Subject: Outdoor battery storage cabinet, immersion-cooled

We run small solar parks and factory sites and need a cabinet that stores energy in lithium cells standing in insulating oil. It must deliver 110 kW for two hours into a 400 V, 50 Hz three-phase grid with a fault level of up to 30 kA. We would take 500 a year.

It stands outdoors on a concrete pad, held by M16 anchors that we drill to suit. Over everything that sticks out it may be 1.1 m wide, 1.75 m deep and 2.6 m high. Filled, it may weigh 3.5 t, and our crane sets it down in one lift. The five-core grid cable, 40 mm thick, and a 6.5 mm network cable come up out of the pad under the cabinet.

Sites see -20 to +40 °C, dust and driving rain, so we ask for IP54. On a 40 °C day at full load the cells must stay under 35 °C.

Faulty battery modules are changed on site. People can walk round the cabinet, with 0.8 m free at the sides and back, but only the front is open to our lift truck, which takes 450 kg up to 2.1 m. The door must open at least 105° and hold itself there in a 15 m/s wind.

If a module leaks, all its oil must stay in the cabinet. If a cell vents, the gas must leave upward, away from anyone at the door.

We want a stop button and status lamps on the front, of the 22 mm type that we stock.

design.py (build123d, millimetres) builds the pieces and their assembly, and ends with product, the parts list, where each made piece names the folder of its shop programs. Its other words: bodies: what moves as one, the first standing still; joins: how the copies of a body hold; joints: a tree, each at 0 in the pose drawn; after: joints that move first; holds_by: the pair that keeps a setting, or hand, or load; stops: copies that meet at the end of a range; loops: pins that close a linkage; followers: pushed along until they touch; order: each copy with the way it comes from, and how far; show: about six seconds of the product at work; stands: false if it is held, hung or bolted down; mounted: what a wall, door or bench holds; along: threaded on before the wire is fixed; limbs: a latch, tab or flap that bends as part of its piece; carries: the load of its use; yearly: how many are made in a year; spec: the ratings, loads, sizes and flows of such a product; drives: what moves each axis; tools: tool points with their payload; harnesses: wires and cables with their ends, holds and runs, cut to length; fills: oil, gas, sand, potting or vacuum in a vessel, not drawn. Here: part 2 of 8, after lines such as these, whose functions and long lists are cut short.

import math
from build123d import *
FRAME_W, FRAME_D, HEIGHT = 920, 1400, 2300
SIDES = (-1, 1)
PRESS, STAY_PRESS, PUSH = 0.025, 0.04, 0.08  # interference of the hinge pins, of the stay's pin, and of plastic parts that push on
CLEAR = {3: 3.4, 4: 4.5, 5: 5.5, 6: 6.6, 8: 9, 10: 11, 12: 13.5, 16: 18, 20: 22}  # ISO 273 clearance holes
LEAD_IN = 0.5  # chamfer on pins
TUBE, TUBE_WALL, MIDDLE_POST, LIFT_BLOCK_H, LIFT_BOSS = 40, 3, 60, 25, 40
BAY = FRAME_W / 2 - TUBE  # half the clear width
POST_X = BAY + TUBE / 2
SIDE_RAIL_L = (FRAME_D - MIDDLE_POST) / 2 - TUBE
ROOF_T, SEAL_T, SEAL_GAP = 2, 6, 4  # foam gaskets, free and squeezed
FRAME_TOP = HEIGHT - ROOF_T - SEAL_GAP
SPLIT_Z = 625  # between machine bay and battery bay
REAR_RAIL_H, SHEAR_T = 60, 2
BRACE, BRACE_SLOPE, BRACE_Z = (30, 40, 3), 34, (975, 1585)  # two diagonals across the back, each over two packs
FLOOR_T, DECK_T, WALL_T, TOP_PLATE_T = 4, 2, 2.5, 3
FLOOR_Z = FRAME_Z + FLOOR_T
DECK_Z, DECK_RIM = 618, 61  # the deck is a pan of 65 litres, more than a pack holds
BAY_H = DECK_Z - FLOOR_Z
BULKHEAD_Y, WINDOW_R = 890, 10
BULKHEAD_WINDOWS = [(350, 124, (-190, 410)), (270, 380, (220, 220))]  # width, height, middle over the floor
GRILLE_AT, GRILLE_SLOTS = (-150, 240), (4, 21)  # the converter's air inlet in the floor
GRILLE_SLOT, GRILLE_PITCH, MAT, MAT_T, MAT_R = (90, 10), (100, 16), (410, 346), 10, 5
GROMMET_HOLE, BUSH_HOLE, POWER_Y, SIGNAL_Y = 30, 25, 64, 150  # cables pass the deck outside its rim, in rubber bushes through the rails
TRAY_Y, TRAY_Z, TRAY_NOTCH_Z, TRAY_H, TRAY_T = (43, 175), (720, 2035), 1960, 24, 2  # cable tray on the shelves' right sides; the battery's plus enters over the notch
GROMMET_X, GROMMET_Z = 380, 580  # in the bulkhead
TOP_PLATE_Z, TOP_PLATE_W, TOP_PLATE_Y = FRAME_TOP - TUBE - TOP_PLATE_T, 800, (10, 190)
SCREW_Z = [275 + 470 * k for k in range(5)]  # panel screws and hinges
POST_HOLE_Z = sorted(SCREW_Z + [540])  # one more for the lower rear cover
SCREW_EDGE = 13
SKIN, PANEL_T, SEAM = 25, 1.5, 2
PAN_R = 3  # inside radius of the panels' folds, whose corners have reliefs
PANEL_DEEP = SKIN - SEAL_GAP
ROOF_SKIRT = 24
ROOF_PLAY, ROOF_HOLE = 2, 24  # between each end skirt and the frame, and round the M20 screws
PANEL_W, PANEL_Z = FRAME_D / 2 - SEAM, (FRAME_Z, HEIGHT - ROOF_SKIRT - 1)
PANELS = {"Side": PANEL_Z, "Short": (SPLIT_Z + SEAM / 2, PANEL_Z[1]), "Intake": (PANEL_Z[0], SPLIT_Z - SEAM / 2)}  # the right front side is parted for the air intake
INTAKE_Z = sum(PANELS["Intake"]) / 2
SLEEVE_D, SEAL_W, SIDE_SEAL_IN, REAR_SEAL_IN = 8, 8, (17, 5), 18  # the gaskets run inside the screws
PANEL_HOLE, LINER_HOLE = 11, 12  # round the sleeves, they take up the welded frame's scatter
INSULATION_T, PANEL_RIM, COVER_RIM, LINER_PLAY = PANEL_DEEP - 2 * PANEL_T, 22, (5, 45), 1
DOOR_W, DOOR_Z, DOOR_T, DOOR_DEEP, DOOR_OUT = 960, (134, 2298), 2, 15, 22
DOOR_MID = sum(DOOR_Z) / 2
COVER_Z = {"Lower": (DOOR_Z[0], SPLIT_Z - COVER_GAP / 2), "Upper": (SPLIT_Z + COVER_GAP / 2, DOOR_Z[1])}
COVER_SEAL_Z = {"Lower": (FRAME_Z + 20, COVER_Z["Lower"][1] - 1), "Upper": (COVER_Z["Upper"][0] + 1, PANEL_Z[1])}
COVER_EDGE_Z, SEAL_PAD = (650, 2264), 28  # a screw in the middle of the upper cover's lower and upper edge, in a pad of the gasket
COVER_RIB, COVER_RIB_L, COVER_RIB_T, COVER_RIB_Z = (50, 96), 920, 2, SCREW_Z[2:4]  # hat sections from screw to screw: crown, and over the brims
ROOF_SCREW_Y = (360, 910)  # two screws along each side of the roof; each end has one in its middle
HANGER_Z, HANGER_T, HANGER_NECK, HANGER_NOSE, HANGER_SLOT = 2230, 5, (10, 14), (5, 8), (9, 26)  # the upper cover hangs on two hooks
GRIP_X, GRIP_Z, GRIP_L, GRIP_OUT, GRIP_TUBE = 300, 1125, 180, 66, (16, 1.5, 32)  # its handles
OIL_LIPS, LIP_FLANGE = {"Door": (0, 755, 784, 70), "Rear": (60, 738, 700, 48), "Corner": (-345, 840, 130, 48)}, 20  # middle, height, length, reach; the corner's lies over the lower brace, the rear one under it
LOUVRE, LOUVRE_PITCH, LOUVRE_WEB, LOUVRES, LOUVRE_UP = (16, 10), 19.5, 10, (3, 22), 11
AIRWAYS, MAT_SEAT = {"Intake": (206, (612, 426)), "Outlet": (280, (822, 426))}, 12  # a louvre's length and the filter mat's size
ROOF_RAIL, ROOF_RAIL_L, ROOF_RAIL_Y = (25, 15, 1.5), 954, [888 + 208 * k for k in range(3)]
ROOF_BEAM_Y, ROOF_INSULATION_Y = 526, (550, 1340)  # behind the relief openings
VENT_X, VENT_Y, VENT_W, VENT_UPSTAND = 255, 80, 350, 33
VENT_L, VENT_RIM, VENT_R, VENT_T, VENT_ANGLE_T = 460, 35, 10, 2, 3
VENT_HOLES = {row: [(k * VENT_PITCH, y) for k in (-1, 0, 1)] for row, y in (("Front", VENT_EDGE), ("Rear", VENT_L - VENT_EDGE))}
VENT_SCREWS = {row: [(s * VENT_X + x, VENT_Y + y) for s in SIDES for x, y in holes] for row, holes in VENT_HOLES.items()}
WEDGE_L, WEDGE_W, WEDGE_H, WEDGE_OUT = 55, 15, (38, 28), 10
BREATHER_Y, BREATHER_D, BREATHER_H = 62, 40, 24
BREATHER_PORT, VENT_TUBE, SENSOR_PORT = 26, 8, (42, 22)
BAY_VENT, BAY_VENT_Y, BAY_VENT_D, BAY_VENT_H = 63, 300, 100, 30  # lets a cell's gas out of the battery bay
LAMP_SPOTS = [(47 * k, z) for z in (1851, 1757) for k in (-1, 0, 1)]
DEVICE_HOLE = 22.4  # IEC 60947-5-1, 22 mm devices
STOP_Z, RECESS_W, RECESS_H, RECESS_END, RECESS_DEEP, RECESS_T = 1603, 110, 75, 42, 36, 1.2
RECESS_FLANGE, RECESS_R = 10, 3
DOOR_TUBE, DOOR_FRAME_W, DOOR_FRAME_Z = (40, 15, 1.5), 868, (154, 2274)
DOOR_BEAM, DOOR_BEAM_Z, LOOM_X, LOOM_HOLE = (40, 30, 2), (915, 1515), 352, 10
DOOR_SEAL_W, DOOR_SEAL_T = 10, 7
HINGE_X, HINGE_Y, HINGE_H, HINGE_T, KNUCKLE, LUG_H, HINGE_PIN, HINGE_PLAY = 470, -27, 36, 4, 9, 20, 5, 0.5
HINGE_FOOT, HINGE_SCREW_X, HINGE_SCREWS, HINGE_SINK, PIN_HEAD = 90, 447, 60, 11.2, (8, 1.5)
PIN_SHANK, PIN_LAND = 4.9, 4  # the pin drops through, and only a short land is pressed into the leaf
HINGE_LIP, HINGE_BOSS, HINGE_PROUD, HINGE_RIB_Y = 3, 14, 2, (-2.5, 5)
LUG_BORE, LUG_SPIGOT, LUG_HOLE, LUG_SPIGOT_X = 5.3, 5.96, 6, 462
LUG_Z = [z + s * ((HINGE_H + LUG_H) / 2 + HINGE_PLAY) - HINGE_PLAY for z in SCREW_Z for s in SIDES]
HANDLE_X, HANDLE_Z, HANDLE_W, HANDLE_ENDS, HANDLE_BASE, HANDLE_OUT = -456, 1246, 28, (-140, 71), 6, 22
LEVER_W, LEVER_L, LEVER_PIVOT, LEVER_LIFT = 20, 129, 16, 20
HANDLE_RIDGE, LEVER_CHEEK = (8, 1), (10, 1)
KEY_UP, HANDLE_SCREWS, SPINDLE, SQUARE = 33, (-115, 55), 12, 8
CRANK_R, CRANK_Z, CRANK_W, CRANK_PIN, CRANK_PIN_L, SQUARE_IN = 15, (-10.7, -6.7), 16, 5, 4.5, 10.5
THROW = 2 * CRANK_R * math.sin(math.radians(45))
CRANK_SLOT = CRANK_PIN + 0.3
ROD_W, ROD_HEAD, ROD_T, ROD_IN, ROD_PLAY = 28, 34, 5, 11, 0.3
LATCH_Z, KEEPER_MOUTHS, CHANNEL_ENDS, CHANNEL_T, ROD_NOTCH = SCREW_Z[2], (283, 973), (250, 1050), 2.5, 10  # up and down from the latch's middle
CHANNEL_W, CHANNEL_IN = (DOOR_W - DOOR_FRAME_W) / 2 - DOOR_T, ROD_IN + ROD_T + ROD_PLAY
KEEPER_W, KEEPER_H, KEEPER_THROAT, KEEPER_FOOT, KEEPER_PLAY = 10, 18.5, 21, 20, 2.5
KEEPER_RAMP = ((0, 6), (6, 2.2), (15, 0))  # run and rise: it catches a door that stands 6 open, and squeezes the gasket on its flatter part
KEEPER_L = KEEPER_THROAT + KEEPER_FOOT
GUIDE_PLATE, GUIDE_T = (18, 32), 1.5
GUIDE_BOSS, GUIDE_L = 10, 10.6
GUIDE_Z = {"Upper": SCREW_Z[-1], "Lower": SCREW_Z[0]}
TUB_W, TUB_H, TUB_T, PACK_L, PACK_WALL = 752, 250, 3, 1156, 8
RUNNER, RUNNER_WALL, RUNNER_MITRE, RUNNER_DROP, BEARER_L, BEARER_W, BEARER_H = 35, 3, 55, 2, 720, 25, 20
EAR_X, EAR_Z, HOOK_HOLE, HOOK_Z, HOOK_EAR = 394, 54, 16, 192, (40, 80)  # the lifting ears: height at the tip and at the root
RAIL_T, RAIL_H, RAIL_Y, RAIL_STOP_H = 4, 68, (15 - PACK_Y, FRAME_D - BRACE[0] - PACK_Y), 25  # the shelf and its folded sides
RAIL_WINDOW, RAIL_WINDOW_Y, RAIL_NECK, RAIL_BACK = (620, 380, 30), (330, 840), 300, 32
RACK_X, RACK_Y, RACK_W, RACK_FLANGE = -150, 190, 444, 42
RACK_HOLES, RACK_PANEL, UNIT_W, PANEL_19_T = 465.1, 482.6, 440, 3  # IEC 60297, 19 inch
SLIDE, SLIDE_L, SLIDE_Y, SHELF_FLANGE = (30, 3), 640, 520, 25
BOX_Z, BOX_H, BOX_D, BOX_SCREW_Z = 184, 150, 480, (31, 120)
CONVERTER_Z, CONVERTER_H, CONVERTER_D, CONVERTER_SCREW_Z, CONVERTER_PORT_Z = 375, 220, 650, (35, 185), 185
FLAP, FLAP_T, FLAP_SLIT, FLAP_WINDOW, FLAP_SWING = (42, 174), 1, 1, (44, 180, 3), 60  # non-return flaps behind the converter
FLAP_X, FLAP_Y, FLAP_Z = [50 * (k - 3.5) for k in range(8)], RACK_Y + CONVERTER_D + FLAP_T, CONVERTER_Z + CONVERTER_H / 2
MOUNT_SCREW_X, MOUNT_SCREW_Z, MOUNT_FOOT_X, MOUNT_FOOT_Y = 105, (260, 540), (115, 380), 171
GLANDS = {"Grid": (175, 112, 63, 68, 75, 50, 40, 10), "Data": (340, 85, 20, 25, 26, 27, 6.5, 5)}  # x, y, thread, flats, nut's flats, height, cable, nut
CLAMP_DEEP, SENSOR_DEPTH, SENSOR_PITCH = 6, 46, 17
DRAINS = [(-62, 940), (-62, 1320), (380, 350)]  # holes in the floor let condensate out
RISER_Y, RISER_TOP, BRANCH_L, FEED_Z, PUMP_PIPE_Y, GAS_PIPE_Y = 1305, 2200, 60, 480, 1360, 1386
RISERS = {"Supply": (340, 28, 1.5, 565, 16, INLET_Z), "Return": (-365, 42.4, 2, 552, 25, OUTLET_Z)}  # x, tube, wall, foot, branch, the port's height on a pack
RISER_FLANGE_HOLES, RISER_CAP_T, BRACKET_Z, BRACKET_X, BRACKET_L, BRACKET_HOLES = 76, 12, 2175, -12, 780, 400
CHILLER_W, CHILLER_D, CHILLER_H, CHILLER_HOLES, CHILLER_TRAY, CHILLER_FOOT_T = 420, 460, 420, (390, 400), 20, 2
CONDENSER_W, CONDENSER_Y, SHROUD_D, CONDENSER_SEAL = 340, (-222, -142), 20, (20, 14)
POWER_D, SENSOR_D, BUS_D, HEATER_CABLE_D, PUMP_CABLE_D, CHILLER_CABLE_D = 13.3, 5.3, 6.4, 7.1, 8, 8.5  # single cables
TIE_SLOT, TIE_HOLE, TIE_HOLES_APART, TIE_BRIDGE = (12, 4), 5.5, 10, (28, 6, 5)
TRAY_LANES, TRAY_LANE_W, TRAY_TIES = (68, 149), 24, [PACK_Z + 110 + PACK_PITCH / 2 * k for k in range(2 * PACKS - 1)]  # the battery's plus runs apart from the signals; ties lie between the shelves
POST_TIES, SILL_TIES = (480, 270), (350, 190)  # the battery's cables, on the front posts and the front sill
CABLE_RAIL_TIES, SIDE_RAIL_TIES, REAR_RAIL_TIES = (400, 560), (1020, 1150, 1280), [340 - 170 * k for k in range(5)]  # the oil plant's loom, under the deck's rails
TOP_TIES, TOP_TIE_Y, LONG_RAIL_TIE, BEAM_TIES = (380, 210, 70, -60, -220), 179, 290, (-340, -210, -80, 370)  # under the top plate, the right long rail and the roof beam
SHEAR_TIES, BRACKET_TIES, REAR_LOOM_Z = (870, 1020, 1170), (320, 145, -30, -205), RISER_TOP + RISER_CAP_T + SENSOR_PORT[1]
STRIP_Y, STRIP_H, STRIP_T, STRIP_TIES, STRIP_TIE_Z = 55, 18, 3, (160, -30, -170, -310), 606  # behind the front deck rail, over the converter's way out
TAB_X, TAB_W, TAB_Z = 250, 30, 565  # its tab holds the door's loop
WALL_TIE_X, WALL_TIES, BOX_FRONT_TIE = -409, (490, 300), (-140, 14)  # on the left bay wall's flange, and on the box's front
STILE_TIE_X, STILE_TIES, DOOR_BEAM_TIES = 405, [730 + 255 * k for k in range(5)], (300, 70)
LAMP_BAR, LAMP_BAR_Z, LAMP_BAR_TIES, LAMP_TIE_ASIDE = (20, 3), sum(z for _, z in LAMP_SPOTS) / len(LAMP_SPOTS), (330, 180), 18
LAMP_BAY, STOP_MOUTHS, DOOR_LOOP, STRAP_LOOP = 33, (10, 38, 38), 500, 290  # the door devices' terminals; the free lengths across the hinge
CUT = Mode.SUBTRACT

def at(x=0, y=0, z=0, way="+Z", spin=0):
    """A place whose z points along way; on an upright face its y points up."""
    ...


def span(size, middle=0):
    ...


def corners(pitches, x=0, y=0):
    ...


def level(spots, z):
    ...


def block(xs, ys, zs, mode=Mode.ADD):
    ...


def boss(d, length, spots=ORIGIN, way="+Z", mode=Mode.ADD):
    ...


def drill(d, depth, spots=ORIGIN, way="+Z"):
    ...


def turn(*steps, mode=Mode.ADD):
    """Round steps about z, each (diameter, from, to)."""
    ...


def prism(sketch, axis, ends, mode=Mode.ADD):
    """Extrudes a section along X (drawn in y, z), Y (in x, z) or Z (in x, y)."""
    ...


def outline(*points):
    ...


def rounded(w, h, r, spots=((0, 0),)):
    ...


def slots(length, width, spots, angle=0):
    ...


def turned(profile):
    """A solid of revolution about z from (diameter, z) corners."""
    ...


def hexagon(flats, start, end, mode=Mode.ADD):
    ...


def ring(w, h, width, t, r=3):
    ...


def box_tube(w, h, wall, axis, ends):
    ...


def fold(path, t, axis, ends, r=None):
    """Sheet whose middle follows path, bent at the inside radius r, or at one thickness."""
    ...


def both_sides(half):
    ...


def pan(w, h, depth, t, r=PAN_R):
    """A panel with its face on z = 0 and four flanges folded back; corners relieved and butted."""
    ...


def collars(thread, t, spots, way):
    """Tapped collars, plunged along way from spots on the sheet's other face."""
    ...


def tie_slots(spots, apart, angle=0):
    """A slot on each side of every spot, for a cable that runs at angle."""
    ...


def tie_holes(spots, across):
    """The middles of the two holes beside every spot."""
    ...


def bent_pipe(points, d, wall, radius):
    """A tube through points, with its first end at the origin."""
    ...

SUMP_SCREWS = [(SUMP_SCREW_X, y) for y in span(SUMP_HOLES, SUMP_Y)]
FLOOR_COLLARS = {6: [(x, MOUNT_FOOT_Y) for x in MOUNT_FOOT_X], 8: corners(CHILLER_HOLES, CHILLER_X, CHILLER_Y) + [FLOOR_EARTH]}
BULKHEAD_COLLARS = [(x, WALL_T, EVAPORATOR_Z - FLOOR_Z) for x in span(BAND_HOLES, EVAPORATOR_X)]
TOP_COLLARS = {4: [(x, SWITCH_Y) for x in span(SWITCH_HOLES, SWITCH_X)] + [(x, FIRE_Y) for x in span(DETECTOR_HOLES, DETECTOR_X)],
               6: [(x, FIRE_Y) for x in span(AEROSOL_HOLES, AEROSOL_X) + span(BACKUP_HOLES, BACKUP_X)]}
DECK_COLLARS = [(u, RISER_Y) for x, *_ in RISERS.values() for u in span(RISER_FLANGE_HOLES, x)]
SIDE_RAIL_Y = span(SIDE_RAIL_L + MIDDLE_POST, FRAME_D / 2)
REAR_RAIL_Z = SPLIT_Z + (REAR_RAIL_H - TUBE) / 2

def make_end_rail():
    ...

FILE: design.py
def make_front_sill():
    with BuildPart() as sill:
        add(make_end_rail())
        drill(TIE_HOLE, TUBE_WALL, tie_holes([(x, TUBE / 2, 0) for x in SILL_TIES], "Z"), "-Y")
    return sill.part


def make_front_top_rail():
    with BuildPart() as rail:
        add(make_end_rail())
        drill(6, TUBE_WALL, [(0, 0, TUBE / 2)], "-Z")
    return rail.part


def make_rear_top_rail():
    with BuildPart() as rail:
        add(make_front_top_rail())
        drill(6, TUBE_WALL, [(x, -TUBE / 2, 0) for x in span(BRACKET_HOLES, BRACKET_X)], "+Y")
        drill(6, TUBE_WALL, [(0, TUBE / 2, COVER_EDGE_Z[1] - FRAME_TOP + TUBE / 2)], "-Y")
    return rail.part


def make_rear_deck_rail():
    """Carries the gaskets of both rear covers, and the upper one's lowest screw."""
    with BuildPart() as rail:
        box_tube(TUBE, REAR_RAIL_H, TUBE_WALL, "X", span(2 * BAY))
        drill(6, TUBE_WALL, [(0, TUBE / 2, COVER_EDGE_Z[0] - REAR_RAIL_Z)], "-Y")
        drill(TIE_HOLE, TUBE_WALL, tie_holes([(x, 0, -REAR_RAIL_H / 2) for x in REAR_RAIL_TIES], "Y"))
    return rail.part


def make_rear_brace():
    """Both ends are sawn to lie flat on the rear posts."""
    slope, half = math.radians(BRACE_SLOPE), BRACE[1] / 2
    end, skew = BAY / math.cos(slope), half * math.tan(slope)
    with BuildPart() as brace:
        box_tube(*BRACE, "X", span(2 * (end + skew)))
        prism(outline((-end - skew, -half), (end - skew, -half), (end + skew, half), (skew - end, half)), "Y", span(BRACE[0]), Mode.INTERSECT)
    return brace.part


def make_shear_panel():
    """Fills a rear side bay. The two keep the rack, whose front is open, from twisting about its braced back"""
    with BuildPart() as panel:
        block(span(SHEAR_T), span(SIDE_RAIL_L), (0, FRAME_TOP - SPLIT_Z - 1.5 * TUBE))
        prism(tie_slots([(y - SIDE_RAIL_Y[1], REAR_LOOM_Z - SPLIT_Z - TUBE / 2) for y in SHEAR_TIES], 2 * VENT_TUBE), "X", span(SHEAR_T), CUT)
    return panel.part


def make_side_rail():
    with BuildPart() as rail:
        box_tube(TUBE, TUBE, TUBE_WALL, "Y", span(SIDE_RAIL_L))
        drill(TIE_HOLE, TUBE_WALL, tie_holes([(0, y - SIDE_RAIL_Y[1], -TUBE / 2) for y in SIDE_RAIL_TIES], "X"))
    return rail.part


def make_cable_rail():
    with BuildPart() as rail:
        box_tube(TUBE, TUBE, TUBE_WALL, "Y", span(SIDE_RAIL_L))
        drill(BUSH_HOLE, TUBE, [(0, y - SIDE_RAIL_Y[0], -TUBE / 2) for y in (POWER_Y, SIGNAL_Y)])
        drill(TIE_HOLE, TUBE_WALL, tie_holes([(0, y - SIDE_RAIL_Y[0], -TUBE / 2) for y in CABLE_RAIL_TIES], "X"))
    return rail.part


def make_right_sill():
    with BuildPart() as sill:
        box_tube(TUBE, TUBE, TUBE_WALL, "Y", span(FRAME_D - 2 * TUBE))
    return sill.part


def make_left_sill():
    with BuildPart() as sill:
        add(make_right_sill())
        drill(6, TUBE_WALL, [(x + POST_X, y - FRAME_D / 2, TUBE / 2) for x, y in SUMP_SCREWS], "-Z")
    return sill.part


def make_long_rail():
    with BuildPart() as rail:
        add(make_right_sill())
        drill(6, TUBE_WALL, [(0, y - FRAME_D / 2, TUBE / 2) for y in ROOF_SCREW_Y], "-Z")
        drill(TIE_HOLE, TUBE_WALL, tie_holes([(0, LONG_RAIL_TIE - FRAME_D / 2, -TUBE / 2)], "X"))
    return rail.part


def make_roof_beam():
    """The roof lies on it; the relief panels' rear screws hold both down."""
    with BuildPart() as beam:
        box_tube(TUBE, TUBE, TUBE_WALL, "X", span(2 * BAY))
        drill(5, TUBE_WALL, [(x, y - ROOF_BEAM_Y, TUBE / 2) for x, y in VENT_SCREWS["Rear"]], "-Z")
        drill(TIE_HOLE, TUBE_WALL, tie_holes([(x, 0, -TUBE / 2) for x in BEAM_TIES[:-1]], "Y") + tie_holes([(BEAM_TIES[-1], 0, -TUBE / 2)], "X"))
    return beam.part


def make_floor():
    with BuildPart() as floor:
        with BuildSketch():
            with Locations((0, FRAME_D / 2)):
                Rectangle(2 * BAY - 2, FRAME_D - 2 * TUBE - 2)
            with Locations(GRILLE_AT), GridLocations(*GRILLE_PITCH, *GRILLE_SLOTS):
                SlotOverall(*GRILLE_SLOT, mode=CUT)
        extrude(amount=FLOOR_T)
        for x, y, thread, *_ in GLANDS.values():
            drill(thread + 0.3, FLOOR_T, [(x, y, 0)])  # gland holes M63 and M20
        drill(CLEAR[6], FLOOR_T, level(DRAINS, 0))
        for thread, spots in FLOOR_COLLARS.items():
            collars(thread, FLOOR_T, level(spots, FLOOR_T), "-Z")
    return floor.part


def make_filter_mat(size):
    with BuildPart() as mat:
        prism(rounded(*size, MAT_R), "Z", (0, MAT_T))
    return mat.part


def make_deck():
    """Catches leaking oil. Its corners are welded tight, and sealer closes the seams to the rails."""
    with BuildPart() as tray:
        pan(2 * BAY - 2, FRAME_D - 2 * TUBE, DECK_RIM, DECK_T, r=DECK_T)
    with BuildPart() as deck:
        with Locations(at(0, FRAME_D / 2, 0, "-Z")):
            add(tray.part)
        for x, d, *_ in RISERS.values():
            drill(round(d) + 4, DECK_T, [(x, RISER_Y, 0)])
        collars(5, DECK_T, level(DECK_COLLARS, DECK_T), "-Z")
    return deck.part


def make_bay_wall(side):
    """A wall of the 19 inch bay; the origin is the middle of the bay's mouth, on the floor."""
    x = side * (RACK_W + WALL_T) / 2
    heights = [BOX_Z + z for z in BOX_SCREW_Z] + [CONVERTER_Z + z for z in CONVERTER_SCREW_Z]
    with BuildPart() as wall:
        fold([(side * (RACK_W / 2 + RACK_FLANGE), WALL_T / 2), (x, WALL_T / 2), (x, BULKHEAD_Y - RACK_Y)], WALL_T, "Z", (0, BAY_H))
        drill(6, WALL_T, [(side * RACK_HOLES / 2, 0, z - FLOOR_Z) for z in heights], "+Y")  # tapped plain: a collar would stand too near the bend
        if side > 0:
            drill(6, WALL_T, [(MOUNT_SCREW_X - RACK_X, 0, z - FLOOR_Z) for z in MOUNT_SCREW_Z], "+Y")
        else:
            prism(slots(*TIE_SLOT, [(WALL_TIE_X + BUS_D - RACK_X, z - FLOOR_Z) for z in WALL_TIES], 90), "Y", (0, WALL_T), CUT)
    return wall.part


def make_bay_slide():
    leg, t = SLIDE
    with BuildPart() as slide:
        prism(outline((0, 0), (0, -leg), (t, -leg), (t, -t), (leg, -t), (leg, 0)), "Y", span(SLIDE_L))
    return slide.part


def make_converter_shelf():
    x = (RACK_W - WALL_T) / 2
    with BuildPart() as shelf:
        fold(both_sides([(x, -WALL_T / 2), (x, -SHELF_FLANGE)]), WALL_T, "Y", span(SLIDE_L))
    return shelf.part


def make_air_baffle():
    """Shuts the 19 inch bay round the converter's tail, so that its warm air can't return to its fans."""
    with BuildPart() as baffle:
        block(span(RACK_W), (0, WALL_T), (0, BAY_H))
        prism(rounded(*FLAP_WINDOW, [(x, FLAP_Z - FLOOR_Z) for x in FLAP_X]), "Y", (0, WALL_T), CUT)
    return baffle.part


def make_flap_sheet():
    """The converter's fans blow its flaps open through the baffle's windows; when they idle, the flaps lie on the converter's rear grille."""
    w, h = FLAP
    with BuildPart() as sheet:
        with BuildSketch():
            RectangleRounded(UNIT_W, CONVERTER_H - 4, MAT_R)
            with Locations(*[(x, 0) for x in FLAP_X]):
                Rectangle(w, h, mode=CUT)
            with Locations(*[(x - FLAP_SLIT, 0) for x in FLAP_X]):
                Rectangle(w, h - 2 * FLAP_SLIT)
        extrude(amount=FLAP_T)
    return sheet.part


def make_bulkhead():
    """Parts cold air from warm and, welded between sills and rails, braces the machine bay. Its windows are the converter's outlet, above the sump, and the condenser's inlet."""
    with BuildPart() as sheet:
        block(span(2 * BAY - 2), (0, WALL_T), (0, BAY_H))
        block(span(FRAME_W + 2 * SEAL_GAP - 2), (0, WALL_T), (TUBE - FLOOR_T, SPLIT_Z - TUBE / 2 - FLOOR_Z))
        for w, h, middle in BULKHEAD_WINDOWS:
            prism(rounded(w, h, WINDOW_R, [middle]), "Y", (0, WALL_T), CUT)
        collars(6, WALL_T, BULKHEAD_COLLARS, "-Y")
        drill(GROMMET_HOLE, WALL_T, [(GROMMET_X, 0, GROMMET_Z - FLOOR_Z)], "+Y")
    return sheet.part


def make_condenser_seal():
    with BuildPart() as seal:
        ring(CONDENSER_W, CHILLER_H - CHILLER_TRAY, *CONDENSER_SEAL)
    return seal.part


def make_pack_shelf():
    """Ties the frame's two sides together, and by its back, whose ends are welded to its sides, to the rear braces. The pack's runners lie on z = 0;
    the front tabs take its bolts, the rear tabs are its stop, and the risers pass behind them."""
    m, x, (front, rear), ear = RAIL_T / 2, BAY - RAIL_T / 2, RAIL_Y, EAR_Z + RUNNER_DROP
    ends, tab = (PACK_WALL + 12, PACK_L - 8), (2 * ear - RAIL_H, RAIL_H)
    with BuildPart() as shelf:
        fold(both_sides([(x, -m), (x, RAIL_H)]), RAIL_T, "Y", ends)
        block(span(RAIL_NECK), (ends[1], rear - RAIL_BACK), (-RAIL_T, 0))
        fold([(rear - RAIL_BACK, -m), (rear - m, -m), (rear - m, RAIL_STOP_H)], RAIL_T, "X", span(2 * (BAY - RAIL_T) - 1))
        for s in SIDES:
            fold([(ends[1], -m), (PACK_L + 1 + m, -m), (PACK_L + 1 + m, RAIL_STOP_H)], RAIL_T, "X", sorted((s * TUB_W / 2, s * (BAY - 2 * RAIL_T - 2))))
            block(span(RAIL_T, s * x), (ends[1], rear), (2 * RAIL_T, RAIL_H))
            block(span(RAIL_T, s * x), (front, ends[0]), (2 * RAIL_T, tab[0] - RAIL_T))
            fold([(s * x, ends[0]), (s * x, PACK_WALL + m), (s * (EAR_X - 10), PACK_WALL + m)], RAIL_T, "Z", tab)
        prism(rounded(*RAIL_WINDOW, [(0, y) for y in RAIL_WINDOW_Y]), "Z", (-RAIL_T, 0), CUT)
        drill(8, RAIL_T, [(s * EAR_X, PACK_WALL, ear) for s in SIDES], "+Y")
    return shelf.part


def make_cable_tray():
    m, (front, rear) = TRAY_T / 2, TRAY_Y
    with BuildPart() as tray:
        fold([(TRAY_H, front + m), (m, front + m), (m, rear - m), (TRAY_H, rear - m)], TRAY_T, "Z", (0, TRAY_Z[1] - TRAY_Z[0]))
        prism(tie_slots([(y, z - TRAY_Z[0]) for y in TRAY_LANES for z in TRAY_TIES], TRAY_LANE_W, 90), "X", (0, TRAY_T), CUT)
        block((0, TRAY_H), (front, (front + rear) / 2), (TRAY_NOTCH_Z - TRAY_Z[0], TRAY_Z[1] - TRAY_Z[0]), CUT)
    return tray.part

def make_tie_strip():
    """Hangs from the deck, between the side rails. It shares the cabinet's x and z"""
    with BuildPart() as strip:
        block(span(2 * BAY), (0, STRIP_T), (DECK_Z - STRIP_H, DECK_Z))
        prism(rounded(TAB_W, STRIP_TIE_Z - TAB_Z + TAB_W / 2, 5, [(TAB_X, (STRIP_TIE_Z + TAB_Z - TAB_W / 2) / 2)]), "Y", (0, STRIP_T))
        prism(slots(*TIE_SLOT, [(x, STRIP_TIE_Z + TIE_SLOT[1]) for x in STRIP_TIES]), "Y", (0, STRIP_T), CUT)
        prism(tie_slots([(TAB_X, TAB_Z)], TAB_W / 2, 90), "Y", (0, STRIP_T), CUT)
    return strip.part


def make_top_plate():
    with BuildPart() as plate:
        block(span(TOP_PLATE_W), TOP_PLATE_Y, (0, TOP_PLATE_T))
        for thread, spots in TOP_COLLARS.items():
            collars(thread, TOP_PLATE_T, level(spots, 0), "+Z")
        prism(slots(*TIE_SLOT, [(x, 2 * TOP_TIE_Y - TOP_PLATE_Y[1]) for x in TOP_TIES]), "Z", (0, TOP_PLATE_T), CUT)
        prism(tie_slots([(0, TOP_TIE_Y - TOP_PLATE_T)], 2 * VENT_TUBE, 90), "Z", (0, TOP_PLATE_T), CUT)
    return plate.part


# ---------------------------------------------------------------- Skin

PANEL_H = {which: high - low for which, (low, high) in PANELS.items()}
PANEL_HOLES = {which: [(x, z - (low + high) / 2) for x in span(FRAME_D / 2 - 2 * SCREW_EDGE) for z in ([INTAKE_Z] if which == "Intake" else SCREW_Z) if low < z < high]
               for which, (low, high) in PANELS.items()}
COVER_HOLES = {which: [(x, z - (low + high) / 2) for x in span(FRAME_W - 2 * SCREW_EDGE) for z in POST_HOLE_Z if low < z < high] for which, (low, high) in COVER_Z.items()}
COVER_H = {which: high - low for which, (low, high) in COVER_Z.items()}
UPPER_MID, HANGER_X = sum(COVER_Z["Upper"]) / 2, span(FRAME_W - 2 * SCREW_EDGE)
EDGE_HOLES = [(0, z - UPPER_MID) for z in COVER_EDGE_Z]
COVER_HOLES["Upper"] += EDGE_HOLES
GRIP_RUN = [(0, 0, 0), (0, GRIP_OUT, 0), (0, GRIP_OUT, GRIP_L), (0, 0, GRIP_L)]
ROOF_HOLES = corners((2 * POST_X, FRAME_D - TUBE))
ROOF_SCREWS = [(s * POST_X, y - FRAME_D / 2) for s in SIDES for y in ROOF_SCREW_Y] + [(0, y) for y in span(FRAME_D - TUBE)]
ROOF_WINDOW, ROOF_WINDOWS = (VENT_W - 2 * VENT_RIM, VENT_L - 2 * VENT_RIM), [(s * VENT_X, VENT_Y + (VENT_L - FRAME_D) / 2) for s in SIDES]
ROOF_COLLARS, ROOF_BEAM_HOLES = ([(x, y - FRAME_D / 2) for x, y in row] for row in VENT_SCREWS.values())


def make_side_panel(which):
    with BuildPart() as panel:
        pan(PANEL_W, PANEL_H[which], PANEL_DEEP, PANEL_T)
        drill(PANEL_HOLE, PANEL_DEEP, level(PANEL_HOLES[which], -PANEL_DEEP))
        if which == "Intake":
            louvres(which)
    return panel.part


def make_side_gasket(which):
    """A full panel's has a cross bar, which seals the battery bay from the machine bay."""
    w = PANEL_W - 2 * SIDE_SEAL_IN[0]
    with BuildPart() as gasket:
        ring(w, PANEL_H[which] - 2 * SIDE_SEAL_IN[1], SEAL_W, SEAL_T)
        if which == "Side":
            block(span(w), span(SEAL_W, SPLIT_Z - sum(PANEL_Z) / 2), (0, SEAL_T))
    return gasket.part


def make_insulation(w, h, inset):
    with BuildPart() as board:
        block(span(w - 2 * inset), span(h - 2 * inset), (-INSULATION_T, 0))
    return board.part


def make_side_insulation(which):
    return make_insulation(PANEL_W, PANEL_H[which], PANEL_RIM)


def make_rear_insulation():
    """Cut out for the ribs, the hooks and the screws' sleeves."""
    with BuildPart() as board:
        with BuildSketch():
            Rectangle(DOOR_W - 2 * COVER_RIM[0], COVER_H["Upper"] - 2 * COVER_RIM[1])
            with Locations(*[(0, z - UPPER_MID) for z in COVER_RIB_Z]):
                Rectangle(COVER_RIB_L + 2, COVER_RIB[1] + 2, mode=CUT)
            with Locations(*[(x, HANGER_Z - HANGER_NOSE[1] - UPPER_MID) for x in HANGER_X]):
                Rectangle(INSULATION_T, HANGER_SLOT[1] + INSULATION_T, mode=CUT)
            with Locations(*COVER_HOLES["Upper"]):
                Circle(INSULATION_T / 2, mode=CUT)
        extrude(amount=-INSULATION_T)
    return board.part


def make_roof_insulation():
    return make_insulation(2 * BAY, ROOF_INSULATION_Y[1] - ROOF_INSULATION_Y[0], 5)


def make_liner(w, h, holes):
    """The inner skin, level with the flanges' edges; it carries the gasket"""
    with BuildPart() as liner:
        block(span(w - 2 * PANEL_T), span(h - 2 * PANEL_T), (0, PANEL_T))
        drill(LINER_HOLE, PANEL_T, level(holes, 0))
    return liner.part


def make_side_liner(which):
    return make_liner(PANEL_W - LINER_PLAY, PANEL_H[which] - LINER_PLAY, PANEL_HOLES[which])


def make_rear_liner():
    """Ends under the roof's skirt; its two slots go over the hooks."""
    with BuildPart() as liner:
        add(make_liner(DOOR_W - LINER_PLAY, COVER_H["Upper"] - LINER_PLAY, COVER_HOLES["Upper"]))
        block(span(DOOR_W), (PANEL_Z[1] - UPPER_MID, HEIGHT - UPPER_MID), (0, PANEL_T), CUT)
        prism(rounded(*HANGER_SLOT, 1, [(x, HANGER_Z - HANGER_SLOT[1] / 2 - UPPER_MID) for x in HANGER_X]), "Z", (0, PANEL_T), CUT)
    return liner.part


def make_cover_hook():
    """Stands on a rear post at y = 0; the liner hangs on its neck at z = 0."""
    (neck, deep), (nose, high) = HANGER_NECK, HANGER_NOSE
    with BuildPart() as hook:
        prism(outline((0, -deep), (neck + nose, -deep), (neck + nose, high), (neck, high), (neck, 0), (0, 0)), "X", span(HANGER_T))
        fillet(hook.edges().filter_by(Axis.X).group_by(Axis.Y)[-1], 2)
    return hook.part


def make_cover_handle():
    return bent_pipe(GRIP_RUN, *GRIP_TUBE)


def make_cover_rib():
    """Its crown is spot welded to the cover's skin, and the liner lies on its brims."""
    m, (crown, brims) = COVER_RIB_T / 2, COVER_RIB
    with BuildPart() as rib:
        fold(both_sides([(crown / 2 - m, -m), (crown / 2 - m, m - INSULATION_T), (brims / 2, m - INSULATION_T)]), COVER_RIB_T, "X", span(COVER_RIB_L))
        drill(LINER_HOLE, COVER_RIB_T, [(x, 0, 0) for x in HANGER_X], "-Z")
    return rib.part


def make_oil_lip(which):
    """Leads oil that runs down the door or the upper rear cover back into the deck's pan; y points into the cabinet."""
    m, (length, reach) = PANEL_T / 2, OIL_LIPS[which][2:]
    with BuildPart() as lip:
        fold([(m, LIP_FLANGE), (m, 0), (reach, -reach / 2)], PANEL_T, "X", span(length))
    return lip.part


def make_mat_frame(which):
    """Carries a louvred cover's gasket, and holds its filter mat clear of the louvres, so that the whole mat works."""
    (w, h), count = AIRWAYS[which][1], LOUVRES[0]
    pitch = (w - MAT_SEAT) / count
    with BuildPart() as frame:
        add(make_liner(PANEL_W, PANEL_H[which], PANEL_HOLES[which]) if which == "Intake" else make_liner(DOOR_W, COVER_H["Lower"], COVER_HOLES["Lower"]))
        with BuildSketch():
            with Locations((0, LOUVRE_UP)), GridLocations(pitch, 0, count, 1):
                RectangleRounded(pitch - MAT_SEAT, h - 2 * MAT_SEAT, MAT_R)
        extrude(amount=PANEL_T, mode=CUT)
    return frame.part


def make_rear_cover(which):
    with BuildPart() as cover:
        pan(DOOR_W, COVER_H[which], PANEL_DEEP, PANEL_T)
        drill(PANEL_HOLE, PANEL_DEEP, level(COVER_HOLES[which], -PANEL_DEEP))
        if which == "Upper":  # cut back for the roof's skirt
            block(span(DOOR_W), (PANEL_Z[1] - UPPER_MID, HEIGHT - UPPER_MID), (-SKIN, 2 * ROOF_PLAY + ROOF_T - SKIN), CUT)
        else:
            louvres("Outlet")
    return cover.part


def louvres(which):
    """Pressed outward, open below."""
    length = AIRWAYS[which][0]
    hood = louvre_hood(length)
    with Locations((0, LOUVRE_UP)), GridLocations(length + LOUVRE_WEB, LOUVRE_PITCH, *LOUVRES):
        add(hood)
        add(Pos(0, 0, -PANEL_T) * hood, mode=CUT)


def louvre_hood(length):
    width, height = LOUVRE
    with BuildPart() as hood:
        prism(outline((-width / 2, 0), (width / 2, 0), (-width / 2, height)), "X", span(length))
        prism(outline(*both_sides([(length / 2, 0), (length / 2 - height, height)])), "Y", span(width), Mode.INTERSECT)
    return hood.part


def make_rear_gasket(which):
    low, high = COVER_SEAL_Z[which]
    w, middle = FRAME_W - 2 * REAR_SEAL_IN, [(0, (low + high - sum(COVER_Z[which])) / 2)]
    with BuildPart() as gasket:
        prism(rounded(w, high - low, 3, middle), "Z", (0, SEAL_T))
        prism(rounded(w - 2 * SEAL_W, high - low - 2 * SEAL_W, 3, middle), "Z", (0, SEAL_T), CUT)
        if which == "Upper":
            for edge, z, s in zip((low, high), COVER_EDGE_Z, SIDES):
                block(span(SEAL_PAD), (edge - UPPER_MID, z - s * SEAL_PAD / 2 - UPPER_MID), (0, SEAL_T))
            drill(PANEL_HOLE, SEAL_T, level(EDGE_HOLES, 0))
    return gasket.part


def make_roof():
    with BuildPart() as roof:
        pan(FRAME_W + 2 * SKIN, FRAME_D + 2 * (ROOF_PLAY + ROOF_T), ROOF_SKIRT, ROOF_T, r=ROOF_T)
        drill(ROOF_HOLE, ROOF_T, level(ROOF_HOLES, -ROOF_T))
        drill(PANEL_HOLE, ROOF_T, level(ROOF_SCREWS, -ROOF_T))
        prism(rounded(*ROOF_WINDOW, VENT_R, ROOF_WINDOWS), "Z", (-ROOF_T, 0), CUT)
        collars(5, ROOF_T, level(ROOF_COLLARS, 0), "-Z")
        drill(CLEAR[5], ROOF_T, level(ROOF_BEAM_HOLES, -ROOF_T))
        drill(20.3, ROOF_T, [(0, BREATHER_Y - FRAME_D / 2, -ROOF_T)])
        drill(BAY_VENT + 0.3, ROOF_T, [(0, BAY_VENT_Y - FRAME_D / 2, -ROOF_T)])
    return roof.part


def make_roof_gasket():
    with BuildPart() as gasket:
        ring(FRAME_W - 4, FRAME_D - 4, TUBE - 4, SEAL_T)
        drill(LIFT_BOSS + 0.5, SEAL_T, level(ROOF_HOLES, 0))
        drill(PANEL_HOLE, SEAL_T, level(ROOF_SCREWS, 0))
        with Locations(*corners((FRAME_W, FRAME_D))):
            Box(1.5 * TUBE, 1.5 * TUBE, 2 * SEAL_T, mode=CUT)
    return gasket.part


def make_roof_rail():
    with BuildPart() as rail:
        box_tube(*ROOF_RAIL, "X", span(ROOF_RAIL_L))
    return rail.part


def make_rail_plug():
    w, h, wall = ROOF_RAIL
    with BuildPart() as plug:
        prism(rounded(w, h, 1.5 * wall), "Z", (0, 3))
        prism(rounded(w - 2 * wall + PUSH, h - 2 * wall + PUSH, wall), "Z", (-12, 0))
        block(span(w - 4 * wall), span(h - 4 * wall), (-12, 0), CUT)
    return plug.part


def make_relief_panel():
    with BuildPart() as panel:
        block(span(VENT_W), (0, VENT_L), (0, VENT_T))
        prism(rounded(VENT_W - 2 * VENT_RIM - 4, VENT_L - 2 * VENT_RIM - 4, 20, [(0, VENT_L / 2)]), "Z", (0, 8))  # the scored dome
        prism(rounded(VENT_W - 2 * VENT_RIM - 6, VENT_L - 2 * VENT_RIM - 6, 19, [(0, VENT_L / 2)]), "Z", (0, 7), CUT)
        drill(CLEAR[5], VENT_T, level(VENT_HOLES["Front"] + VENT_HOLES["Rear"], 0))
    return panel.part


def make_vent_angle():
    """Keeps a burst panel captive and turns the gas away from the door."""
    m = VENT_ANGLE_T / 2
    with BuildPart() as angle:
        fold([(m, VENT_UPSTAND - VENT_T), (m, m), (VENT_RIM, m)], VENT_ANGLE_T, "X", span(VENT_W))
        drill(CLEAR[5], VENT_ANGLE_T, level(VENT_HOLES["Front"], 0))
    return angle.part


def make_vent_wedge():
    with BuildPart() as wedge:
        prism(outline((0, 0), (WEDGE_L, 0), (WEDGE_L, WEDGE_H[1]), (0, WEDGE_H[0])), "Y", (-WEDGE_W, 0))
    return wedge.part


def make_breather():
    with BuildPart() as breather:
        hexagon(27, 0, 8)
        turn((18, -BREATHER_PORT - 8, -14), (20, -14, BREATHER_H - 6), (BREATHER_D, BREATHER_H - 6, BREATHER_H))
        fillet(breather.edges().sort_by(Axis.Z)[-1], 2)
        turn((7, -BREATHER_PORT - 5, 15), mode=CUT)
        drill(VENT_TUBE, 10, [(0, 0, -BREATHER_PORT)], "+Y")
        drill(5, 20, [(-10, 0, 12)], "+X")
    return breather.part


def make_bay_vent():
    cap = BAY_VENT_H - 6
    with BuildPart() as vent:
        hexagon(75, 0, 8)
        turn((BAY_VENT, -14, cap), (BAY_VENT_D, cap, BAY_VENT_H))
        fillet(vent.edges().sort_by(Axis.Z)[-1], 3)
        turn((BAY_VENT - 8, -14, cap), mode=CUT)
        with Locations((0, 0, cap - 6)), PolarLocations(BAY_VENT / 2, 6):
            Box(16, 22, 10, mode=CUT)
    return vent.part


# ---------------------------------------------------------------- Door: x right, y up, z out of its face

def recess_outline(grow):
    """Barrel-shaped: two arcs between straight ends."""
    x, end, crown = RECESS_W / 2, RECESS_END / 2, RECESS_H / 2
    with BuildSketch() as shape:
        with BuildLine():
            for s in SIDES:
                ThreePointArc((s * x, s * end), (0, s * crown), (-s * x, s * end))
                Line((s * x, -s * end), (s * x, s * end))
        make_face()
        fillet(shape.vertices(), 6)
        if grow:
            offset(amount=grow)
    return shape.sketch


def make_door():
    def spots(*places):
        return [(x, z - DOOR_MID, -DOOR_T) for x, z in places]

    with BuildPart() as door:
        pan(DOOR_W, DOOR_Z[1] - DOOR_Z[0], DOOR_DEEP, DOOR_T)
        drill(DEVICE_HOLE, DOOR_T, spots(*LAMP_SPOTS))
        prism(Pos(0, STOP_Z - DOOR_MID) * recess_outline(0), "Z", (-DOOR_T, 0), CUT)
        drill(16.5, DOOR_T, spots((HANDLE_X, HANDLE_Z)))
        drill(CLEAR[4], DOOR_T, spots(*[(HANDLE_X, HANDLE_Z + y) for y in HANDLE_SCREWS]))
        drill(GUIDE_BOSS + 0.2, DOOR_T, spots(*[(HANDLE_X, z) for z in GUIDE_Z.values()]))
        drill(LUG_HOLE, DOOR_T, spots(*[(LUG_SPIGOT_X, z) for z in LUG_Z]))
        block(span(CHANNEL_W, HANDLE_X), span(HEIGHT), (-DOOR_DEEP, -ROD_NOTCH), CUT)  # the rods slide in here, outside the gasket
        block((HINGE_X - KNUCKLE, DOOR_W / 2), (PANEL_Z[1] - DOOR_MID, HEIGHT / 2), (-DOOR_DEEP, -ROD_NOTCH), CUT)  # swings past the roof's skirt
    return door.part


def make_door_stile():
    with BuildPart() as stile:
        box_tube(*DOOR_TUBE, "Y", span(DOOR_FRAME_Z[1] - DOOR_FRAME_Z[0]))
        drill(TIE_HOLE, DOOR_TUBE[2], tie_holes([(STILE_TIE_X - (DOOR_FRAME_W - DOOR_TUBE[0]) / 2, z - sum(DOOR_FRAME_Z) / 2, -DOOR_TUBE[1] / 2) for z in STILE_TIES], "X"))
    return stile.part


def make_door_rib():
    with BuildPart() as rib:
        box_tube(*DOOR_TUBE, "X", span(DOOR_FRAME_W - 2 * DOOR_TUBE[0]))
    return rib.part


def make_door_seal_rib():
    """Carries the gasket's cross bar; the loom passes it in a bush."""
    with BuildPart() as rib:
        add(make_door_rib())
        drill(LOOM_HOLE, DOOR_TUBE[0], [(LOOM_X, -DOOR_TUBE[0] / 2, 0)], "+Y")
    return rib.part


def make_door_beam():
    """Leads the pressure in the battery bay to a keeper and to the hinges."""
    with BuildPart() as beam:
        box_tube(*DOOR_BEAM, "X", span(DOOR_FRAME_W - 2 * DOOR_TUBE[0]))
        drill(TIE_HOLE, DOOR_BEAM[2], tie_holes([(x, DOOR_BEAM[0] / 2, 0) for x in DOOR_BEAM_TIES], "Z"), "-Y")
    return beam.part


def make_lamp_bar():
    """Spans the stiles between the two rows of lamps, clear of the skin, so that ties pass round it"""
    with BuildPart() as bar:
        block(span(DOOR_FRAME_W - 2 * DOOR_TUBE[0]), span(LAMP_BAR[0]), (0, LAMP_BAR[1]))
    return bar.part


def make_door_gasket():
    """Its cross bar seals the battery bay from the machine bay."""
    with BuildPart() as gasket:
        ring(DOOR_FRAME_W, DOOR_FRAME_Z[1] - DOOR_FRAME_Z[0], DOOR_SEAL_W, DOOR_SEAL_T)
        block(span(DOOR_FRAME_W), span(DOOR_SEAL_W, SPLIT_Z - sum(DOOR_FRAME_Z) / 2), (0, DOOR_SEAL_T))
    return gasket.part


def recess_form(wall):
    """What lies above the cup's inner face (wall 0) or its outer one."""
    brim = -DOOR_T - wall
    with BuildPart() as form:
        prism(recess_outline(wall), "Z", (-RECESS_DEEP - wall, brim))
        prism(recess_outline(RECESS_FLANGE), "Z", (brim, 0))
        fillet(form.faces().filter_by(Plane.XY).sort_by(Axis.Z)[1].inner_wires()[0].edges(), RECESS_R + RECESS_T - wall)
        fillet(form.edges().group_by(Axis.Z)[0], RECESS_R + wall)
    return form.part


def make_stop_recess():
    """A drawn cup whose flange is spot welded behind the door's skin."""
    with BuildPart() as cup:
        add(recess_form(RECESS_T))
        add(recess_form(0), mode=CUT)
        turn((DEVICE_HOLE, -RECESS_DEEP - RECESS_T, 0), mode=CUT)
    return cup.part


def make_stop_body():
    with BuildPart() as body:
        turn((22, -13, 0), (29.5, 0, 11))
        fillet(body.edges().sort_by(Axis.Z)[-1], 1.2)
        turn((18.3, 5.2, 11), mode=CUT)
    return body.part


def make_stop_head():
    with BuildPart() as head:
        with BuildSketch(Plane.XZ):
            Polygon((0, 10.2), (9, 10.2), (9, 16), (14, 16), (14, 22), (20, 30), (20, 39), (0, 39), align=None)
        revolve(axis=Axis.Z)
        fillet(head.edges().sort_by(Axis.Z)[-1], 2)
    return head.part


def make_stop_contacts():
    with BuildPart() as contacts:
        prism(rounded(29.5, 29.5, 2), "Z", (-19, -13))
        prism(rounded(9.7, 38, 1, [(-5, 0), (5, 0)]), "Z", (-47, -19))
        drill(6, 2, level(corners((10, 28)), -47))
        for s, way in zip(SIDES, ("+Y", "-Y")):  # the wires' mouths
            drill(4, CLAMP_DEEP, [(x, s * STOP_MOUTHS[1] / 2, -STOP_MOUTHS[2]) for x in span(STOP_MOUTHS[0])], way)
    return contacts.part


def make_lamp():
    with BuildPart() as lamp:
        turn((22, -42, 0), (29, 0, 9), (31, 9, 26))
        fillet(lamp.edges().sort_by(Axis.Z)[-1], 2.5)
        for s in SIDES:
            block((s, s * 12), span(13), (-42, -LAMP_BAY), CUT)  # terminal bays
    return lamp.part


def make_device_nut():
    with BuildPart() as nut:
        turn((29, 0, 5))
        turn((22, 0, 5), mode=CUT)
        with PolarLocations(15, 12):
            Cylinder(1.5, 10, mode=CUT)
    return nut.part


def hinge_leaf_casting():
    """About its pin, as it stands: reaches round the door's edge, and widens toward the post."""
    r, outer, back = KNUCKLE / 2, FRAME_W / 2 + SKIN - HINGE_X, -HINGE_Y
    screw, neck = HINGE_SCREW_X - HINGE_X, 2
    flare = both_sides([(HINGE_H / 2, -r), (HINGE_H / 2, neck), (HINGE_FOOT / 2, back - HINGE_T - 1), (HINGE_FOOT / 2, back)])
    with BuildPart() as leaf:
        prism(outline((0, -r), (outer, -r), (outer, back), (screw - 8, back), (screw - 8, back - HINGE_T),
                      (outer - HINGE_T, back - HINGE_T), (outer - HINGE_T, neck), (0, neck)), "Z", span(HINGE_FOOT))
        fillet(leaf.edges().filter_by(Axis.Z).group_by(Axis.X)[-2], 0.8)
        fillet(leaf.edges().filter_by(Axis.Z).group_by(Axis.X)[-1], 2)
        prism(outline(*[(y, z) for z, y in flare[::-1]]), "X", (screw - 8, outer), Mode.INTERSECT)
        turn((KNUCKLE, *span(HINGE_H)))
        for z in span(HINGE_H - HINGE_LIP):
            block((outer, outer + HINGE_PROUD), HINGE_RIB_Y, span(HINGE_LIP, z))
        with BuildSketch() as crown:
            with BuildLine():
                ThreePointArc((outer, -HINGE_BOSS / 2), (outer + HINGE_PROUD, 0), (outer, HINGE_BOSS / 2))
                Line((outer, HINGE_BOSS / 2), (outer, -HINGE_BOSS / 2))
            make_face()
        prism(crown.sketch, "Y", HINGE_RIB_Y)
    return leaf.part


def make_hinge_leaf():
    with BuildPart() as leaf:
        add(hinge_leaf_casting())
        turn((HINGE_PIN, *span(HINGE_H)), mode=CUT)
        with Locations(*[at(HINGE_SCREW_X - HINGE_X, -HINGE_Y - HINGE_T, z, "-Y") for z in span(HINGE_SCREWS)]):
            CounterSinkHole(CLEAR[5] / 2, HINGE_SINK / 2, HINGE_T, 90)
    return leaf.part


def hinge_lug_casting():
    face = -HINGE_Y - DOOR_OUT
    with BuildPart() as lug:
        turn((KNUCKLE, *span(LUG_H)))
        block(span(KNUCKLE - 2), (0, face), span(LUG_H))
        block((-23, 0), (face - 2, face), span(LUG_H / 2))
        boss(LUG_SPIGOT, DOOR_T + 2, [(LUG_SPIGOT_X - HINGE_X, face, 0)], "+Y")  # welded from inside the door, all ten on one mandrel
    return lug.part


def make_hinge_lug():
    with BuildPart() as lug:
        add(hinge_lug_casting())
        turn((LUG_BORE, *span(LUG_H)), mode=CUT)
    return lug.part


def hinge_pin_shank():
    """As (diameter, z) corners from its tip; the land lies in the top of the leaf."""
    (low, high), top, tight = span(HINGE_H + 2 * LUG_H + 2 * HINGE_PLAY), HINGE_H / 2, HINGE_PIN + PRESS
    return [(PIN_SHANK - 2 * LEAD_IN, low), (PIN_SHANK, low + LEAD_IN), (PIN_SHANK, top - PIN_LAND - LEAD_IN), (tight, top - PIN_LAND), (tight, high)]


def make_hinge_pin():
    shank, (head, thick) = hinge_pin_shank(), PIN_HEAD
    low, high = shank[0][1], shank[-1][1]
    with BuildPart() as pin:
        turned([(0, low), *shank, (head, high), (head, high + thick), (0, high + thick)])
    return pin.part


def make_handle_housing():
    (low, high), (ridge, proud), spigot = HANDLE_ENDS, HANDLE_RIDGE, CRANK_Z[1] + 0.2
    with BuildPart() as housing:
        prism(outline((low, 0), (high, 0), (high, HANDLE_BASE), (high - 22, HANDLE_OUT), (15, HANDLE_OUT), (15, HANDLE_BASE), (low, HANDLE_BASE)), "X", span(HANDLE_W))
        fillet(housing.edges().filter_by(Axis.Z).group_by(Axis.Y)[0], 3)
        block(span(8), (8 - LEVER_L, 24 - LEVER_L), (HANDLE_BASE, 15))  # the nose that keeps the folded lever from turning
        prism(outline((high, HANDLE_BASE), (high, HANDLE_BASE + proud), (high - 22, HANDLE_OUT + proud), (high - 28, HANDLE_OUT), (high - 28, HANDLE_BASE)), "X", span(ridge))
        turn((16, spigot, 0))
        turn((SPINDLE + 0.1, spigot, HANDLE_BASE), mode=CUT)
        drill(14.1, 16, [(0, KEY_UP, HANDLE_OUT)], "-Z")
        drill(4, 5, [(0, y, 0) for y in HANDLE_SCREWS])
    return housing.part


def make_handle_spindle():
    with BuildPart() as spindle:
        turn((SPINDLE, CRANK_Z[1], HANDLE_BASE), (15, HANDLE_BASE, 8))
        block(span(8), span(8), (8, LEVER_PIVOT))
        boss(8, 8, [(-4, 0, LEVER_PIVOT)], "+X")
        boss(4, LEVER_W, [(-LEVER_W / 2, 0, LEVER_PIVOT)], "+X")
        prism(rounded(SQUARE, SQUARE, 1), "Z", (-SQUARE_IN, CRANK_Z[1]))
        chamfer(spindle.edges().group_by(Axis.Z)[0], 0.3)
        turn((5, -SQUARE_IN, 2), mode=CUT)
    return spindle.part


def make_handle_lever():
    cheek, across = LEVER_CHEEK[0], LEVER_W + 2 * LEVER_CHEEK[1]
    with BuildPart() as lever:
        prism(outline((-LEVER_L, 11), (7, 11), (10, 16), (10, 24), (4, 28), (-20, 26), (-LEVER_L, 21)), "X", span(LEVER_W))
        fillet(lever.edges().filter_by(Axis.X), 3)
        fillet(lever.faces().filter_by(Axis.X).edges(), 2)
        boss(cheek, across, [(-across / 2, 0, LEVER_PIVOT + 0.5)], "+X")
        block(span(8.2), (-9, 8), (10, 22), CUT)
        drill(4.1, across, [(-across / 2, 0, LEVER_PIVOT)], "+X")
        block(span(8.4), (6 - LEVER_L, 26 - LEVER_L), (10, 15), CUT)
    return lever.part


def make_handle_lock():
    with BuildPart() as plug:
        turn((14, -16, 0))
        block(span(1.5), span(7), (-12, 0), CUT)  # keyway
    return plug.part

def make_latch_cam():
    """Its two pins throw the rods, and end the quarter turn at the ends of their slots."""
    with BuildPart() as cam:
        prism(slots(2 * CRANK_R + 9, CRANK_W, [(0, 0)], -45), "Z", CRANK_Z)
        boss(CRANK_PIN, CRANK_PIN_L, [(-s * THROW / 2, s * THROW / 2, CRANK_Z[0]) for s in SIDES], "-Z")
        fillet([wire.edge() for wire in cam.faces().filter_by(Plane.XY).sort_by(Axis.Z)[-2].inner_wires()], 0.6)
        prism(rounded(SQUARE + 0.1, SQUARE + 0.1, 0.8), "Z", CRANK_Z, CUT)
    return cam.part


def keeper_windows(shift):
    """Each passes a keeper, with play all round for the welded door and frame."""
    return rounded(KEEPER_W + 2 * KEEPER_PLAY, KEEPER_L + 2 * KEEPER_PLAY, 1, [(0, mouth + KEEPER_L / 2 + shift) for mouth in KEEPER_MOUTHS])


def make_latch_rod(which):
    """From the spindle, along +y, as thrown: the near edge of each window lies under a keeper's hook."""
    middle = (LATCH_Z - HANDLE_Z) * (1 if which == "Upper" else -1)
    half, head, neck, tip = ROD_W / 2, ROD_HEAD / 2, middle + KEEPER_MOUTHS[1], middle + CHANNEL_ENDS[1]
    inner, outer, tail = -CRANK_SLOT, -CRANK_R - 5.5, abs(HANDLE_SCREWS[which == "Upper"]) + 10  # its tail passes beside the handle's screw
    with BuildPart() as rod:
        prism(outline((outer, -4), (inner, -4), (inner, tail), (half, tail + 20), *both_sides([(head, tip), (head, neck), (half, neck - 10)])[::-1],
                      (-half, tail + 30), (outer, tail + 20)), "Z", (-ROD_IN - ROD_T, -ROD_IN))
        prism(slots(CRANK_R - THROW / 2 + CRANK_SLOT, CRANK_SLOT, [(-(CRANK_R + THROW / 2) / 2 - 0.1, THROW / 2)]), "Z", (-DOOR_OUT, 0), CUT)
        prism(keeper_windows(middle + THROW), "Z", (-DOOR_OUT, 0), CUT)
    return rod.part


def make_rod_channel():
    """Welded between the door's edge and its stile, it backs the rod all round each keeper. The origin is the latch's middle."""
    x = (CHANNEL_W - CHANNEL_T) / 2
    with BuildPart() as channel:
        fold(both_sides([(x, -CHANNEL_IN - CHANNEL_T / 2), (x, -DOOR_T - PAN_R)]), CHANNEL_T, "Y", CHANNEL_ENDS, r=2)
        prism(keeper_windows(0), "Z", (-DOOR_OUT, 0), CUT)
    return channel.part


def make_rod_guide():
    """Its boss keeps the rod's end in the channel while the door is open."""
    with BuildPart() as guide:
        prism(rounded(*GUIDE_PLATE, 1), "Z", (0, GUIDE_T))
        turn((GUIDE_BOSS, -GUIDE_L, 0))
        chamfer(guide.edges().sort_by(Axis.Z)[0], LEAD_IN)
    return guide.part


def make_rod_keeper():
    """Stands on the post at z = 0, its ramped hook open toward -y."""
    lip = DOOR_OUT - ROD_IN + 0.05
    with BuildPart() as keeper:
        prism(outline((KEEPER_THROAT, 0), (KEEPER_L, 0), (KEEPER_L, KEEPER_H), (0, KEEPER_H), *[(run, lip + rise) for run, rise in KEEPER_RAMP], (KEEPER_THROAT, lip)), "X", span(KEEPER_W))
        for corner in ((0, KEEPER_THROAT, lip), (0, KEEPER_L, KEEPER_H)):
            fillet(keeper.edges().filter_by(Axis.X).sort_by_distance(corner)[0], 1.5)
    return keeper.part
